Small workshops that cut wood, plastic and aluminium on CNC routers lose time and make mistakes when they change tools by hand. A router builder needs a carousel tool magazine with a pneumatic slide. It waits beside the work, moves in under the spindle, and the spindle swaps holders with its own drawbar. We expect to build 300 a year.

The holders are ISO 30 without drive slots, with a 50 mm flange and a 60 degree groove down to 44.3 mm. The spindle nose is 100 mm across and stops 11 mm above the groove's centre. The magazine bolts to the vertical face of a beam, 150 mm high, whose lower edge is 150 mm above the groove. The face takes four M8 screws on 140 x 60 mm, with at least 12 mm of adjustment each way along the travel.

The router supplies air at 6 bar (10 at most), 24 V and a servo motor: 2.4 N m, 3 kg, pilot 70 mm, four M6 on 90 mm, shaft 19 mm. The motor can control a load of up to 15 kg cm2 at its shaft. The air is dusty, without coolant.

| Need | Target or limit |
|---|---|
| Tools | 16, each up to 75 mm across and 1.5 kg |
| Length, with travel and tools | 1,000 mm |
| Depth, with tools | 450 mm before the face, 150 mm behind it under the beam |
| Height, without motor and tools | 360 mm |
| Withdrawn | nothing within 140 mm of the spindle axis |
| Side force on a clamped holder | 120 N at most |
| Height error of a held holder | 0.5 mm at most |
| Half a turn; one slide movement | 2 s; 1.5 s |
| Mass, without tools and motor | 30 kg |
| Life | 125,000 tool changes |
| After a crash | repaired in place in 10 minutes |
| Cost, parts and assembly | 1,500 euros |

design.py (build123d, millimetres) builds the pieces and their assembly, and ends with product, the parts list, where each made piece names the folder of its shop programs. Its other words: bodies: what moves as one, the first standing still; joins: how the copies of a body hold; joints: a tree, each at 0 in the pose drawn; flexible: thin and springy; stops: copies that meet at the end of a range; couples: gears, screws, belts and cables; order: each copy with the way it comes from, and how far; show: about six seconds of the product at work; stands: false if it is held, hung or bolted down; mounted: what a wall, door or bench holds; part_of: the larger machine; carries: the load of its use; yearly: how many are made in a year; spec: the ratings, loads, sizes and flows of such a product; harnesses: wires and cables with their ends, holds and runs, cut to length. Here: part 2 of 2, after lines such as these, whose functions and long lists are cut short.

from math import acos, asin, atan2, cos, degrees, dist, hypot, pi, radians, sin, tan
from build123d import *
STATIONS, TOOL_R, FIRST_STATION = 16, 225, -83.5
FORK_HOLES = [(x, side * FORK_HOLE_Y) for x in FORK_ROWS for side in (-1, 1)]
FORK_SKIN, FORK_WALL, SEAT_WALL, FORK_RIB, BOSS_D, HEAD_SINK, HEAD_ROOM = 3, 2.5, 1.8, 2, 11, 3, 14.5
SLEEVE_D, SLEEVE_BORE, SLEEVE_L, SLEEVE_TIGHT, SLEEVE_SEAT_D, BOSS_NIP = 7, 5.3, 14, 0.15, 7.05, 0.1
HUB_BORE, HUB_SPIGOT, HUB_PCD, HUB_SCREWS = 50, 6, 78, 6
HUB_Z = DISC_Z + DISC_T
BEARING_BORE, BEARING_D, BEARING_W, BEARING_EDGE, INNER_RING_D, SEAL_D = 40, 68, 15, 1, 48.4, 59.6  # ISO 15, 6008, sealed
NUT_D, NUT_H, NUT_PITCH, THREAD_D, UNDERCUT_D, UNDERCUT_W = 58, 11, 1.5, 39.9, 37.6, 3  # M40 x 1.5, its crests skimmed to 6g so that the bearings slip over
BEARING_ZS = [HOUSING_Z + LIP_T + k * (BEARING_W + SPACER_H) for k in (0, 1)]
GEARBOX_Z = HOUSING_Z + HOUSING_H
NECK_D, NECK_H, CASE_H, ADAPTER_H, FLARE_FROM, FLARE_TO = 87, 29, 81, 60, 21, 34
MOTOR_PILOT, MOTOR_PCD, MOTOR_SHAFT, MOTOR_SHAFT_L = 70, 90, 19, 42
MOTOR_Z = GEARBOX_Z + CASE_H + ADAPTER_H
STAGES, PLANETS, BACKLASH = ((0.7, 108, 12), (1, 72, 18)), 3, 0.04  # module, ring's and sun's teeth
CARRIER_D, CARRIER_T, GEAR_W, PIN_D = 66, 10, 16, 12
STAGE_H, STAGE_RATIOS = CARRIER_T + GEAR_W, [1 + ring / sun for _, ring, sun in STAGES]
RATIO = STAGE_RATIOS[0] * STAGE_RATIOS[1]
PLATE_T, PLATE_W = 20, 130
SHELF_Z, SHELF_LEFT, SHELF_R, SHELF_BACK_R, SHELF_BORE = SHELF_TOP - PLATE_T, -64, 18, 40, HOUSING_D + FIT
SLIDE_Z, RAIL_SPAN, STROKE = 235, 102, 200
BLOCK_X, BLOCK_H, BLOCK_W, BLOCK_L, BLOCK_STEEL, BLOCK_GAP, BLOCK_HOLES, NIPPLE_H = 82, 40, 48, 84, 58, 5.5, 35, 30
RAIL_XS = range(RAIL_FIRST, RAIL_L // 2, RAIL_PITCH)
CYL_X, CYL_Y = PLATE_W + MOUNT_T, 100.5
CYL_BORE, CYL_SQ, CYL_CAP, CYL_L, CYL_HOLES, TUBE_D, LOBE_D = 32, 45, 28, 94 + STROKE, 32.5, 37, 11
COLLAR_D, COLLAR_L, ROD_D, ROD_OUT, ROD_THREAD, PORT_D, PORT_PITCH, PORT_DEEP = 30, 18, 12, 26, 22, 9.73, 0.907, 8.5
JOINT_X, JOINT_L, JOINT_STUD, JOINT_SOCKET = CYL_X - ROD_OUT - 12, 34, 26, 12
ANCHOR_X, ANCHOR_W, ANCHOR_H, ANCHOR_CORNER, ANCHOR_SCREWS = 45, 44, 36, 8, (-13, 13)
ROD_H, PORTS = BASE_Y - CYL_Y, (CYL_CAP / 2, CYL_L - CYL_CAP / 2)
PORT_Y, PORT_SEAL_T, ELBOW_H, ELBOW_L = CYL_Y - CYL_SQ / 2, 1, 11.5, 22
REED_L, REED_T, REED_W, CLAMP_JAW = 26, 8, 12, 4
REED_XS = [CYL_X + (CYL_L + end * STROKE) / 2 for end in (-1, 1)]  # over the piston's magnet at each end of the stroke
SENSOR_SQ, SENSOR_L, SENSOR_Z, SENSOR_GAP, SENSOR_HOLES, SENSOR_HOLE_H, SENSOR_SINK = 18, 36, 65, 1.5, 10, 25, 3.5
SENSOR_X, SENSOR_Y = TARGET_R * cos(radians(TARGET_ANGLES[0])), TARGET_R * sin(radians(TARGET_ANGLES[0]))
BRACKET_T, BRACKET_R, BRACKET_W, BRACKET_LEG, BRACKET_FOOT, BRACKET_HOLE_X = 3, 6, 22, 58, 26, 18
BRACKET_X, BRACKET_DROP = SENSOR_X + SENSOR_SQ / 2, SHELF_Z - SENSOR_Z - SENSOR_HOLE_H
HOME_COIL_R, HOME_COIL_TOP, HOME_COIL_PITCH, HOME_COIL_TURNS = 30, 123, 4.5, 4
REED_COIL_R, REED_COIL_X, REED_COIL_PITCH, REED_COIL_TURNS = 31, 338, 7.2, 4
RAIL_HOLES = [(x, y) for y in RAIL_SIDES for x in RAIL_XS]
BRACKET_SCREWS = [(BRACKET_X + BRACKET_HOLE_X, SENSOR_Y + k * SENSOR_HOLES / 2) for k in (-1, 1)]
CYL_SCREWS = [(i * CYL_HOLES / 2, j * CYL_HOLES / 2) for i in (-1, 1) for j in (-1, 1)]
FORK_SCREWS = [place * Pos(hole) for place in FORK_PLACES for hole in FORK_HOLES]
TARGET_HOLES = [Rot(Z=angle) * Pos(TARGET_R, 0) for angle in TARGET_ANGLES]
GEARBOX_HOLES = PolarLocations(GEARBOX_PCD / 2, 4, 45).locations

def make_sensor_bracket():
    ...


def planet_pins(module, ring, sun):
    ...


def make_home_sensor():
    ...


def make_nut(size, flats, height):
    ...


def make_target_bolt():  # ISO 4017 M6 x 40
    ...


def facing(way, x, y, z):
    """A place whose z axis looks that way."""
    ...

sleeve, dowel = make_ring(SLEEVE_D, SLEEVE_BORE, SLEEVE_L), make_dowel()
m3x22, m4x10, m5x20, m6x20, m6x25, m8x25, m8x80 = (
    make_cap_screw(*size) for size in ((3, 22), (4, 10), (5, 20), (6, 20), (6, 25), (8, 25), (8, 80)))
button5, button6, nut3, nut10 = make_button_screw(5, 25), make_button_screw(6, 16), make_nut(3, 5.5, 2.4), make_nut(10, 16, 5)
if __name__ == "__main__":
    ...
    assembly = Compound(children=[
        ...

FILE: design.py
        *[hole * Pos(Z=HEAD_SINK + BOSS_NIP) * sleeve for hole in FORK_SCREWS],  # Fork sleeve
        *[hole * facing("down", 0, 0, HEAD_SINK) * button5 for hole in FORK_SCREWS],  # Fork screw
        TARGET_HOLES[1] * Pos(Z=SENSOR_Z - SENSOR_GAP - 4) * make_target_bolt(),  # Home target-1
        TARGET_HOLES[1] * Pos(Z=HUB_Z) * make_nut(6, 10, 5.2),  # Target nut-1
        Pos(BRACKET_X, SENSOR_Y, SHELF_Z) * make_sensor_bracket(),  # Sensor bracket-1
        *[facing("down", x, y, SHELF_Z - BRACKET_T) * m4x10 for x, y in BRACKET_SCREWS],  # Bracket screw
        Pos(SENSOR_X, SENSOR_Y, SENSOR_Z) * make_home_sensor(),  # Home sensor-1
        *[facing("left", BRACKET_X - SENSOR_SQ + SENSOR_SINK, y, SENSOR_Z + SENSOR_HOLE_H) * m3x22 for _, y in BRACKET_SCREWS],  # Sensor screw
        *[facing("right", BRACKET_X + BRACKET_T, y, SENSOR_Z + SENSOR_HOLE_H) * nut3 for _, y in BRACKET_SCREWS],  # Sensor nut
    ])


def copies(name, count):
    return [f"{name}-{k + 1}" for k in range(count)]


def put(names, way, travel):
    return {"put": names if isinstance(names, list) else [names], "from": way, "travel": travel}


def thread(d, pitch, start, end, male=False):
    return {"male": male, "d": d, "pitch": pitch, "from": list(start), "to": list(end)}


def planetary(drive, output, sun, stage, planets):
    """One stage: the sun rolls the planets round the fixed ring, and they take their carrier along."""
    _, ring_teeth, sun_teeth = stage
    carried = sun_teeth / (sun_teeth + ring_teeth)
    spin = (carried - 1) * 2 * sun_teeth / (ring_teeth - sun_teeth)
    return [{"follows": output, "drive": drive, "ratio": carried, "between": [min(planets.values()), sun], "planet": True},
            *[{"follows": name, "drive": drive, "ratio": spin, "between": [copy, sun], "planet": True} for name, copy in planets.items()]]


def coil(place, radius, pitch, start, end):
    """Points on a helix about the place's z axis, between two angles."""
    return [list((place * Rot(Z=angle) * Pos(radius, 0, pitch * (angle - start) / 360)).position) for angle in range(start, end + 1, 30)]


def lead(name, unit, out, way, kind, d, cores, hold, held):
    """A sensor's own lead, dressed along its way; the free end goes on to the router's control."""
    turns = [(way.index(point), f"turn {k + 1}") for k, point in enumerate(held)]
    marks = [(0, "unit"), *turns, (len(way) - 1, "control")]
    via = ["unit"]
    for (i, _), (j, mark) in zip(marks, marks[1:]):
        via += [round(1.011 * sum(map(dist, way[i:j], way[i + 1:j + 1]))), *way[i + 1:j], mark]
    return {"name": name,
            "ends": {"unit": {"on": unit, "by": "lead", "at": way[0], "out": out},
                     "control": {"by": "open", "body": "carriage", "at": way[-1], "out": list((Vector(way[-2]) - Vector(way[-1])).normalized())}},
            "holds": {turn: {**hold, "at": way[k], "along": list((Vector(way[k + 1]) - Vector(way[k - 1])).normalized())} for k, turn in turns},
            "runs": [{"via": via, "dressed": True}],
            "cables": [{"kind": kind, "d": d, "from": "unit", "to": "control",
                        "cores": [[net, str(k + 1), str(k + 1), colour, 0.1] for k, (net, colour) in enumerate(cores)]}]}


ABOVE, BELOW, FRONT, BACK, LEFT, RIGHT = [0, 0, 1], [0, 0, -1], [0, -1, 0], [0, 1, 0], [-1, 0, 0], [1, 0, 0]
ALUMINIUM, GOLD = "aluminium 6061-T6", "#c39a52 anodised aluminium"
GUIDE = {"bought": "profile rail and carriage 25, standard, 330 long, 26.5 kN", "material": "bearing steel", "finish": "ground steel"}
GEARBOX = {"bought": "planetary servo gearbox 90, ratio 50, 130 N m, 141 long, for servo 80", "material": "steel"}
CYLINDER = {"bought": "tie-rod air cylinder 32 x 200, lobed barrel, cushioned, magnetic piston, 483 N at 6 bar", "material": "aluminium"}
BEARING = {"bought": "deep groove ball bearing 6008 sealed, 40 x 68 x 15, 17.8 kN", "material": "bearing steel 100Cr6", "finish": "ground steel"}
CYLINDER_BODY = ["Cylinder caps-1", "Cylinder barrel-1"]
GEARBOX_BODY = ["Gearbox case-1", "Gearbox adapter-1", "Gearbox plug-1"]
FIRST_PLANETS, SECOND_PLANETS = ({f"{stage} planet {k + 1}": f"Gearbox {stage} planet-{k + 1}" for k in range(PLANETS)} for stage in ("first", "second"))
FORK_SLEEVES = {fork: copies("Fork sleeve", (k + 1) * len(FORK_HOLES))[-len(FORK_HOLES):] for k, fork in enumerate(copies("Fork", STATIONS))}
MOTOR_PER_STATION = RATIO * 360 / STATIONS
REED_Y = CYL_Y - (TUBE_D + REED_T) / 2
REED_COILS = [coil(facing("right", REED_COIL_X + k * REED_COIL_PITCH / 2, CYL_Y, SLIDE_Z) * Rot(Y=180), REED_COIL_R, -REED_COIL_PITCH, 60, REED_COIL_TURNS * 360 + 330)
              for k in (0, 1)]
OUT_WAY = [[REED_XS[0] + REED_L / 2, REED_Y, SLIDE_Z], [212, 76, 233], [234, 73, 220], [255, 73, 211], [285, 73, 210], [312, 72, 218], [329, 70, 233], [335, 73, 250],
           *REED_COILS[0], [368, 64, 237], [360, 68, 257], [351, 80, 274], [337, 92, 284]]
IN_WAY = [[REED_XS[1] - REED_L / 2, REED_Y, SLIDE_Z], [350, REED_Y, SLIDE_Z], [328, REED_Y, 238], [311, 74, 236], [303, 68, 223], [310, 64, 211], [323, 64, 210], [333, 66, 220], [337, 69, 235], [340, 73, 250],
          *REED_COILS[1], [372, 64, 237], [364, 68, 258], [354, 80, 277], [338, 92, 288]]
BARREL_TAPE = {"by": "tape", "on": "Cylinder barrel-1"}  # behind the barrel
HOME_WAY = [[SENSOR_X, SENSOR_Y, SENSOR_Z + SENSOR_L], [SENSOR_X, SENSOR_Y + 3, 114], [SENSOR_X + 3, SENSOR_Y + 14, 126], [SENSOR_X + 20, SENSOR_Y + 27, 128],
            *coil(facing("down", BRACKET_X + BRACKET_T + 2.5 + HOME_COIL_R, SENSOR_Y, HOME_COIL_TOP), HOME_COIL_R, HOME_COIL_PITCH, -90, HOME_COIL_TURNS * 360 - 120)]

product = {
    "name": "Carousel tool magazine, 16 x ISO30, with pneumatic slide",
    "yearly": 300,
    "part_of": "CNC router",
    "stands": False,
    "mounted": ["Base plate-1"],
    "pieces": {
        "Base plate": {"folder": "base_plate", "material": ALUMINIUM, "finish": GOLD},
        "Carriage plate": {"folder": "carriage_plate", "material": ALUMINIUM, "finish": GOLD},
        "Shelf": {"folder": "shelf", "material": ALUMINIUM, "finish": GOLD},
        "Gusset": {"folder": "gusset", "material": ALUMINIUM, "finish": GOLD},
        "Disc": {"folder": "disc", "material": ALUMINIUM, "finish": GOLD},
        "Hub": {"folder": "hub", "material": ALUMINIUM, "finish": GOLD},
        "Cylinder plate": {"folder": "cylinder_plate", "material": ALUMINIUM, "finish": "#1c1c1e anodised aluminium"},
        "Rod bracket": {"folder": "rod_bracket", "material": "mild steel S235", "finish": "zinc steel", "threads": [thread(10, 1.25, (0, 0, 0), (0, 0, -PLATE_T))]},
        "Bearing housing": {"folder": "bearing_housing", "material": "steel C45", "finish": "blackened steel"},
        "Bearing spacer": {"folder": "bearing_spacer", "material": "structural steel S355", "finish": "blackened steel"},
        "Spindle": {"folder": "spindle", "material": "steel C45", "finish": "blackened steel"},
        "Fork": {"folder": "fork", "material": "acetal (POM)", "finish": "white plastic"},
        "Sensor bracket": {"folder": "sensor_bracket", "material": "structural steel S355", "finish": "zinc steel"},
        "Rail": {**GUIDE, "grams": 1060},
        "Guide block": {**GUIDE, "grams": 510, "threads": [
            *[thread(6, 1, p.position + (0, 0, BLOCK_H), p.position + (0, 0, BLOCK_H - 8)) for p in GridLocations(BLOCK_HOLES, BLOCK_HOLES, 2, 2)],
            thread(6, 1, (BLOCK_L / 2, 0, NIPPLE_H), (BLOCK_L / 2 - 7, 0, NIPPLE_H))]},
        "Rail cap": {"bought": "rail hole cap C6, 11.2 x 2.5", "material": "acetal (POM)", "finish": "#1f5a35 plastic", "grams": 0.3},
        "Grease nipple": {"bought": "guide block lubrication nipple M6, cone head", "material": "steel", "finish": "zinc steel", "grams": 3,
                          "threads": [thread(6, 1, (0, 0, 0), (0, 0, -5.5), True)]},
        "Gearbox case": {**GEARBOX, "finish": GOLD, "grams": 1800},
        "Gearbox adapter": {**GEARBOX, "material": "aluminium", "finish": GOLD, "inside": "aluminium", "grams": 700, "threads": [
            thread(6, 1, p.position + (0, 0, ADAPTER_H), p.position + (0, 0, ADAPTER_H - 14)) for p in PolarLocations(MOTOR_PCD / 2, 4, 45)]},
        "Gearbox plug": {**GEARBOX, "material": "LDPE", "finish": "#93b070 plastic", "grams": 0.4},
        "Gearbox input": {**GEARBOX, "finish": "steel", "grams": 270},
        "Gearbox first planet": {**GEARBOX, "finish": "steel", "grams": 56},
        "Gearbox carrier": {**GEARBOX, "finish": "steel", "grams": 365},
        "Gearbox second planet": {**GEARBOX, "finish": "steel", "grams": 41},
        "Gearbox shaft": {**GEARBOX, "finish": "steel", "grams": 800},
        "Cylinder caps": {**CYLINDER, "finish": "black paint", "grams": 420, "threads": [
            *[thread(6, 1, (x, y, 0), (x, y, 16)) for x, y in CYL_SCREWS],
            *[thread(PORT_D, PORT_PITCH, (-CYL_SQ / 2, 0, z), (PORT_DEEP - CYL_SQ / 2, 0, z)) for z in PORTS]]},
        "Cylinder barrel": {**CYLINDER, "finish": "anodised aluminium", "grams": 330},
        "Cylinder rod": {**CYLINDER, "material": "chromed steel C45", "finish": "chrome", "grams": 290,
                         "threads": [thread(10, 1.25, (0, 0, ROD_OUT), (0, 0, ROD_OUT + ROD_THREAD), True)]},
        "Floating joint": {"bought": "floating joint M10x1.25 for air cylinders, 2.5 kN", "material": "steel", "finish": "zinc steel", "grams": 100, "threads": [
            thread(10, 1.25, (0, 0, 0), (0, 0, JOINT_SOCKET)), thread(10, 1.25, (0, 0, JOINT_L), (0, 0, JOINT_L + JOINT_STUD), True)]},
        "Flow control": {"bought": "one-way flow control elbow G1/8, push-in 6 mm, meter-out, 10 bar", "material": "brass", "finish": "nickel", "grams": 25,
                         "threads": [thread(PORT_D, PORT_PITCH, (0, 0, 0), (0, 0, -6.5), True)]},
        "Port seal": {"bought": "sealing washer G1/8, 10 x 13.5 x 1", "material": "PA6", "finish": "black plastic", "grams": 0.07},
        "Reed switch": {"bought": "cylinder reed switch 24 V 0.1 A, two-wire, with lead", "material": "PA6", "finish": "#6f6a66 plastic", "grams": 6},
        "Switch clamp": {"bought": "reed switch clamp for lobed 32 barrel", "material": "aluminium", "finish": "aluminium", "grams": 8, "threads": [
            thread(4, 0.7, (-CYL_HOLES / 2, -(CYL_HOLES + LOBE_D) / 2 - CLAMP_JAW, 0), (-CYL_HOLES / 2, -(CYL_HOLES + LOBE_D) / 2, 0))]},
        "Home sensor": {"bought": "inductive sensor 18 x 18 x 36, 4 mm, PNP 24 V, with lead", "material": "ABS", "finish": "#1f8a62 plastic", "grams": 25},
        "Bearing outer ring": {**BEARING, "grams": 99},
        "Bearing inner ring": {**BEARING, "grams": 91},
        "Circlip": {"bought": "bore circlip DIN 472 68 x 2.5, groove 71 x 2.65", "material": "spring steel", "finish": "blackened spring steel", "grams": 19, "flexible": True},
        "Fork sleeve": {"bought": "steel compression sleeve for M5, 7 x 5.3 x 14", "material": "steel", "finish": "zinc steel", "grams": 1.8},
        "Shelf dowel": {"bought": "ISO2338 6x20"},
        "Lock nut": {"bought": "self-locking slotted nut GUK M40 x 1.5, 58 x 11, nylon insert", "material": "steel", "finish": "zinc steel", "grams": 90,
                     "threads": [thread(BEARING_BORE, NUT_PITCH, (0, 0, 0), (0, 0, NUT_H))]},
        **{name: {"bought": size, "finish": "zinc steel"} for name, size in {
            "Rail screw": "ISO4762 M6x25", "Plate washer": "ISO7089 M5", "Rod nut": "ISO4035 M10x1.25", "Housing washer": "ISO7089 M6",
            "Gearbox washer": "ISO7089 M6", "Hub washer": "ISO7089 M8", "Home target": "ISO4017 M6x40", "Target nut": "ISO4032 M6",
            "Sensor nut": "ISO4032 M3", "Clamp screw": "ISO4026 M4x4"}.items()},
        **{name: {"bought": f"{size} with locking patch", "finish": "zinc steel"} for name, size in {
            "Block screw": "ISO4762 M6x20", "Rod bracket screw": "ISO4762 M8x25", "Carriage screw": "ISO4762 M8x25", "Gusset screw": "ISO4762 M8x25",
            "Plate screw": "ISO4762 M5x20", "Cylinder screw": "ISO7380 M6x16", "Housing screw": "ISO4762 M6x25", "Gearbox screw": "ISO4762 M6x20",
            "Hub screw": "ISO4762 M8x80", "Bracket screw": "ISO4762 M4x10", "Sensor screw": "ISO4762 M3x22",
            "Fork screw": "ISO7380 M5x25"}.items()},  # tightened onto its sleeve with 3 N m
    },
    "bodies": {
        "base": ["Base plate-1"],
        "carriage": ["Carriage plate-1", "Shelf-1", "Gusset-1", "Cylinder plate-1", "Bearing housing-1", "Circlip-1", "Sensor bracket-1", "Home sensor-1",
                     *CYLINDER_BODY, *GEARBOX_BODY, *copies("Block screw", 8), *copies("Carriage screw", 5),
                     *[copy for name in ("Guide block", "Grease nipple", "Gusset screw", "Flow control", "Reed switch", "Switch clamp", "Bearing outer ring",
                                         "Shelf dowel", "Port seal", "Clamp screw", "Bracket screw", "Sensor screw", "Sensor nut") for copy in copies(name, 2)],
                     *[copy for name in ("Plate washer", "Plate screw", "Cylinder screw", "Housing washer", "Housing screw", "Gearbox washer",
                                         "Gearbox screw") for copy in copies(name, 4)]],
        "carousel": ["Spindle-1", "Bearing spacer-1", "Lock nut-1", "Gearbox shaft-1", "Hub-1", "Disc-1", "Home target-1", "Target nut-1", *copies("Bearing inner ring", 2),
                     *copies("Hub washer", HUB_SCREWS), *copies("Hub screw", HUB_SCREWS), *copies("Fork", STATIONS),
                     *copies("Fork sleeve", len(FORK_SCREWS)), *copies("Fork screw", len(FORK_SCREWS))],
        "input": ["Gearbox input-1"],
        "carrier": ["Gearbox carrier-1"],
        **{name: [copy] for planets in (FIRST_PLANETS, SECOND_PLANETS) for name, copy in planets.items()},
    },
    "joins": [
        *[[cap, f"Rail-{k // len(RAIL_XS) + 1}", "press"] for k, cap in enumerate(copies("Rail cap", len(RAIL_HOLES)))],
        *[[ring, "Spindle-1", "press"] for ring in copies("Bearing inner ring", 2)],
        ["Circlip-1", "Bearing housing-1", "snap"],
        *[[dowel, "Carriage plate-1", "press"] for dowel in copies("Shelf dowel", 2)],
        *[[sleeve, fork, "press"] for fork, sleeves in FORK_SLEEVES.items() for sleeve in sleeves],
        *[[f"Switch clamp-{k}", f"Reed switch-{k}", "clamp"] for k in (1, 2)],
    ],
    "joints": [
        {"name": "slide", "type": "slide", "on": "base", "moves": "carriage", "at": [BLOCK_X, CYL_Y, SLIDE_Z], "axis": RIGHT, "range": [0, STROKE]},
        {"name": "servo", "type": "hinge", "on": "carriage", "moves": "input", "at": [0, 0, MOTOR_Z - MOTOR_SHAFT_L], "axis": ABOVE},
        {"name": "index", "type": "hinge", "on": "carriage", "moves": "carousel", "at": [0, 0, BEARING_ZS[1]], "axis": ABOVE},
        {"name": "first stage", "type": "hinge", "on": "carriage", "moves": "carrier", "at": [0, 0, GEARBOX_Z + NECK_H + STAGE_H], "axis": ABOVE},
        *[{"name": name, "type": "hinge", "on": carrier, "moves": name, "at": list(pin.position + (0, 0, GEARBOX_Z + top - GEAR_W / 2)), "axis": ABOVE}
          for planets, stage, carrier, top in zip((FIRST_PLANETS, SECOND_PLANETS), STAGES, ("carrier", "carousel"), (CASE_H, CASE_H - STAGE_H))
          for name, pin in zip(planets, planet_pins(*stage))],
    ],
    "couples": [*planetary("servo", "first stage", "Gearbox input-1", STAGES[0], FIRST_PLANETS),
                *planetary("first stage", "index", "Gearbox carrier-1", STAGES[1], SECOND_PLANETS)],
    "stops": [{"joint": "slide", "at": 0, "between": ["Cylinder caps-1", "Cylinder rod-1"]},
              {"joint": "slide", "at": STROKE, "between": ["Cylinder caps-1", "Cylinder rod-1"]}],
    "order": [
        {"put": ["Base plate-1"]},
        put(copies("Rail", 2), FRONT, 30),
        put(copies("Rail screw", len(RAIL_HOLES)), FRONT, 40),
        put(copies("Rail cap", len(RAIL_HOLES)), FRONT, 10),
        put(copies("Guide block", 2), LEFT, 130),
        put(copies("Grease nipple", 2), RIGHT, 15),
        put("Rod bracket-1", FRONT, 50),
        put(copies("Rod bracket screw", 2), BACK, 40),
        {"group": "bracket", "steps": [
            {"put": ["Carriage plate-1"]},
            put(copies("Shelf dowel", 2), FRONT, 20),
            put("Shelf-1", FRONT, 20),
            put("Gusset-1", FRONT, 140),
            put(copies("Carriage screw", 5), BACK, 40),
            put(copies("Gusset screw", 2), BELOW, 40)]},
        put("@bracket", FRONT, 30),
        put(copies("Block screw", 8), FRONT, 30),
        {"group": "cylinder", "steps": [
            {"put": [*CYLINDER_BODY, "Cylinder rod-1"]},
            put("Cylinder plate-1", LEFT, 60),
            put(copies("Cylinder screw", 4), LEFT, 25),
            put("Rod nut-1", LEFT, 20),
            put("Floating joint-1", LEFT, 15),
            put("Rod nut-2", LEFT, 25),
            put(copies("Reed switch", 2), FRONT, 15),
            put(copies("Switch clamp", 2), FRONT, 25),
            put(copies("Clamp screw", 2), BELOW, 10)]},
        put("@cylinder", RIGHT, 300),  # the joint's stud is screwed into the bracket, set and locked with the carriage run out
        put(copies("Plate washer", 4), FRONT, 15),
        put(copies("Plate screw", 4), RIGHT, 22),
        put(copies("Port seal", 2), FRONT, 10),
        put(copies("Flow control", 2), FRONT, 15),
        {"group": "bearing unit", "steps": [
            {"put": ["Spindle-1"]},
            put("Bearing housing-1", ABOVE, 75),
            put(["Bearing outer ring-1", "Bearing inner ring-1"], ABOVE, 80),
            put("Circlip-1", ABOVE, 60),
            put("Bearing spacer-1", ABOVE, 60),
            put(["Bearing outer ring-2", "Bearing inner ring-2"], ABOVE, 45),
            put("Lock nut-1", ABOVE, 30)]},
        put("@bearing unit", ABOVE, 100),
        put(copies("Housing washer", 4), ABOVE, 10),
        put(copies("Housing screw", 4), ABOVE, 30),
        put([*GEARBOX_BODY, "Gearbox input-1", "Gearbox carrier-1", "Gearbox shaft-1", *FIRST_PLANETS.values(), *SECOND_PLANETS.values()], ABOVE, 60),
        *[{"put": [copy], "path": [[0, 0, lift], list(hole.position * 0.36), [0, 0, 150]]}
          for name, lift in (("Gearbox washer", 3), ("Gearbox screw", 22)) for copy, hole in zip(copies(name, 4), GEARBOX_HOLES)],
        {"group": "sensor", "steps": [
            {"put": ["Sensor bracket-1"]},
            put("Home sensor-1", LEFT, 10),
            put(copies("Sensor screw", 2), LEFT, 30),
            put(copies("Sensor nut", 2), RIGHT, 10)]},
        put("@sensor", BELOW, 70),
        put(copies("Bracket screw", 2), BELOW, 15),
        {"group": "disc", "steps": [
            {"put": ["Disc-1"]},
            *[{"group": f"sleeved {fork}", "steps": [{"put": [fork]}, put(sleeves, ABOVE, 20)]} for fork, sleeves in FORK_SLEEVES.items()],
            *[put(f"@sleeved {fork}", BELOW, 20) for fork in FORK_SLEEVES],
            put(copies("Fork screw", len(FORK_SCREWS)), BELOW, 30),
            put("Target nut-1", ABOVE, 10),
            put("Home target-1", ABOVE, 25),
            put("Hub-1", ABOVE, 45)]},
        put("@disc", BELOW, 40),
        put(copies("Hub washer", HUB_SCREWS), BELOW, 20),
        put(copies("Hub screw", HUB_SCREWS), BELOW, 100),
    ],
    "harnesses": [
        # One tie holds all turns of the black coil and one strip of tape both grey ones; they are listed turn by turn
        # In service the leads are uncoiled and run with the hoses in the router's cable chain; here their ends ride on the carriage
        lead("Home sensor lead", "Home sensor-1", ABOVE, HOME_WAY, "3x0.25 black cable", 4.3, [("+24V", "brown"), ("0V", "blue"), ("HOME", "black")],
             {"tie": "Sensor bracket-1"}, HOME_WAY[13::12]),
        lead("Slide out lead", "Reed switch-1", RIGHT, OUT_WAY, "2x0.14 grey cable", 3.2, [("+24V", "brown"), ("OUT", "blue")], BARREL_TAPE, REED_COILS[0][5::12]),
        lead("Slide in lead", "Reed switch-2", LEFT, IN_WAY, "2x0.14 grey cable", 3.2, [("+24V", "brown"), ("IN", "blue")], BARREL_TAPE, REED_COILS[1][5::12]),
    ],
    "spec": {
        "size": [681, 497, 323], "grams": 23100, "volts": 24,
        "mates": [["Gearbox adapter-1", "servo 80 input"], ["Flow control-1", "push-in 6"], ["Flow control-2", "push-in 6"],
                  ["Bearing housing-1", "planetary square 90 mount"], ["Spindle-1", "keyed hub 22"], ["Spindle-1", "shaft seat 6008"],
                  ["Bearing housing-1", "housing seat 6008"], ["Base plate-1", "rail bed 25"], ["Carriage plate-1", "square block 25 table"],
                  ["Cylinder plate-1", "ISO mounting 32"]],
        "work": [{"drive": "slide", "by": "fluid", "out": "slide", "travel": STROKE, "newtons": 400, "rated": 483},
                 {"drive": "servo", "by": "motor", "out": "index", "travel": 360 / RATIO, "newtons": 110000, "rated": 2400}],
        "flows": [{"of": "air", "bar": 6, "in": [CYL_X + x, PORT_Y - PORT_SEAL_T - ELBOW_H, SLIDE_Z + ELBOW_L - 2],
                   "out": [CYL_X + x, CYL_Y - 8, SLIDE_Z], "bore": 2.5} for x in PORTS],
        "loads": [{"joint": "index", "newton_metres": 130}, {"in": "Cylinder barrel-1", "bar": 10},
                  {"on": "Rod bracket-1", "newtons": 805, "way": LEFT, "at": [ANCHOR_X, CYL_Y, SLIDE_Z]}],
    },
    "carries": [{"on": copies("Fork", STATIONS), "newtons": 20 * STATIONS}],
    "show": [{"move": {"servo": 2 * MOTOR_PER_STATION}, "seconds": 1},
             {"move": {"slide": STROKE}, "seconds": 1.5},
             {"move": {"servo": 7 * MOTOR_PER_STATION}, "seconds": 2},
             {"move": {"slide": 0}, "seconds": 1.5}],
}
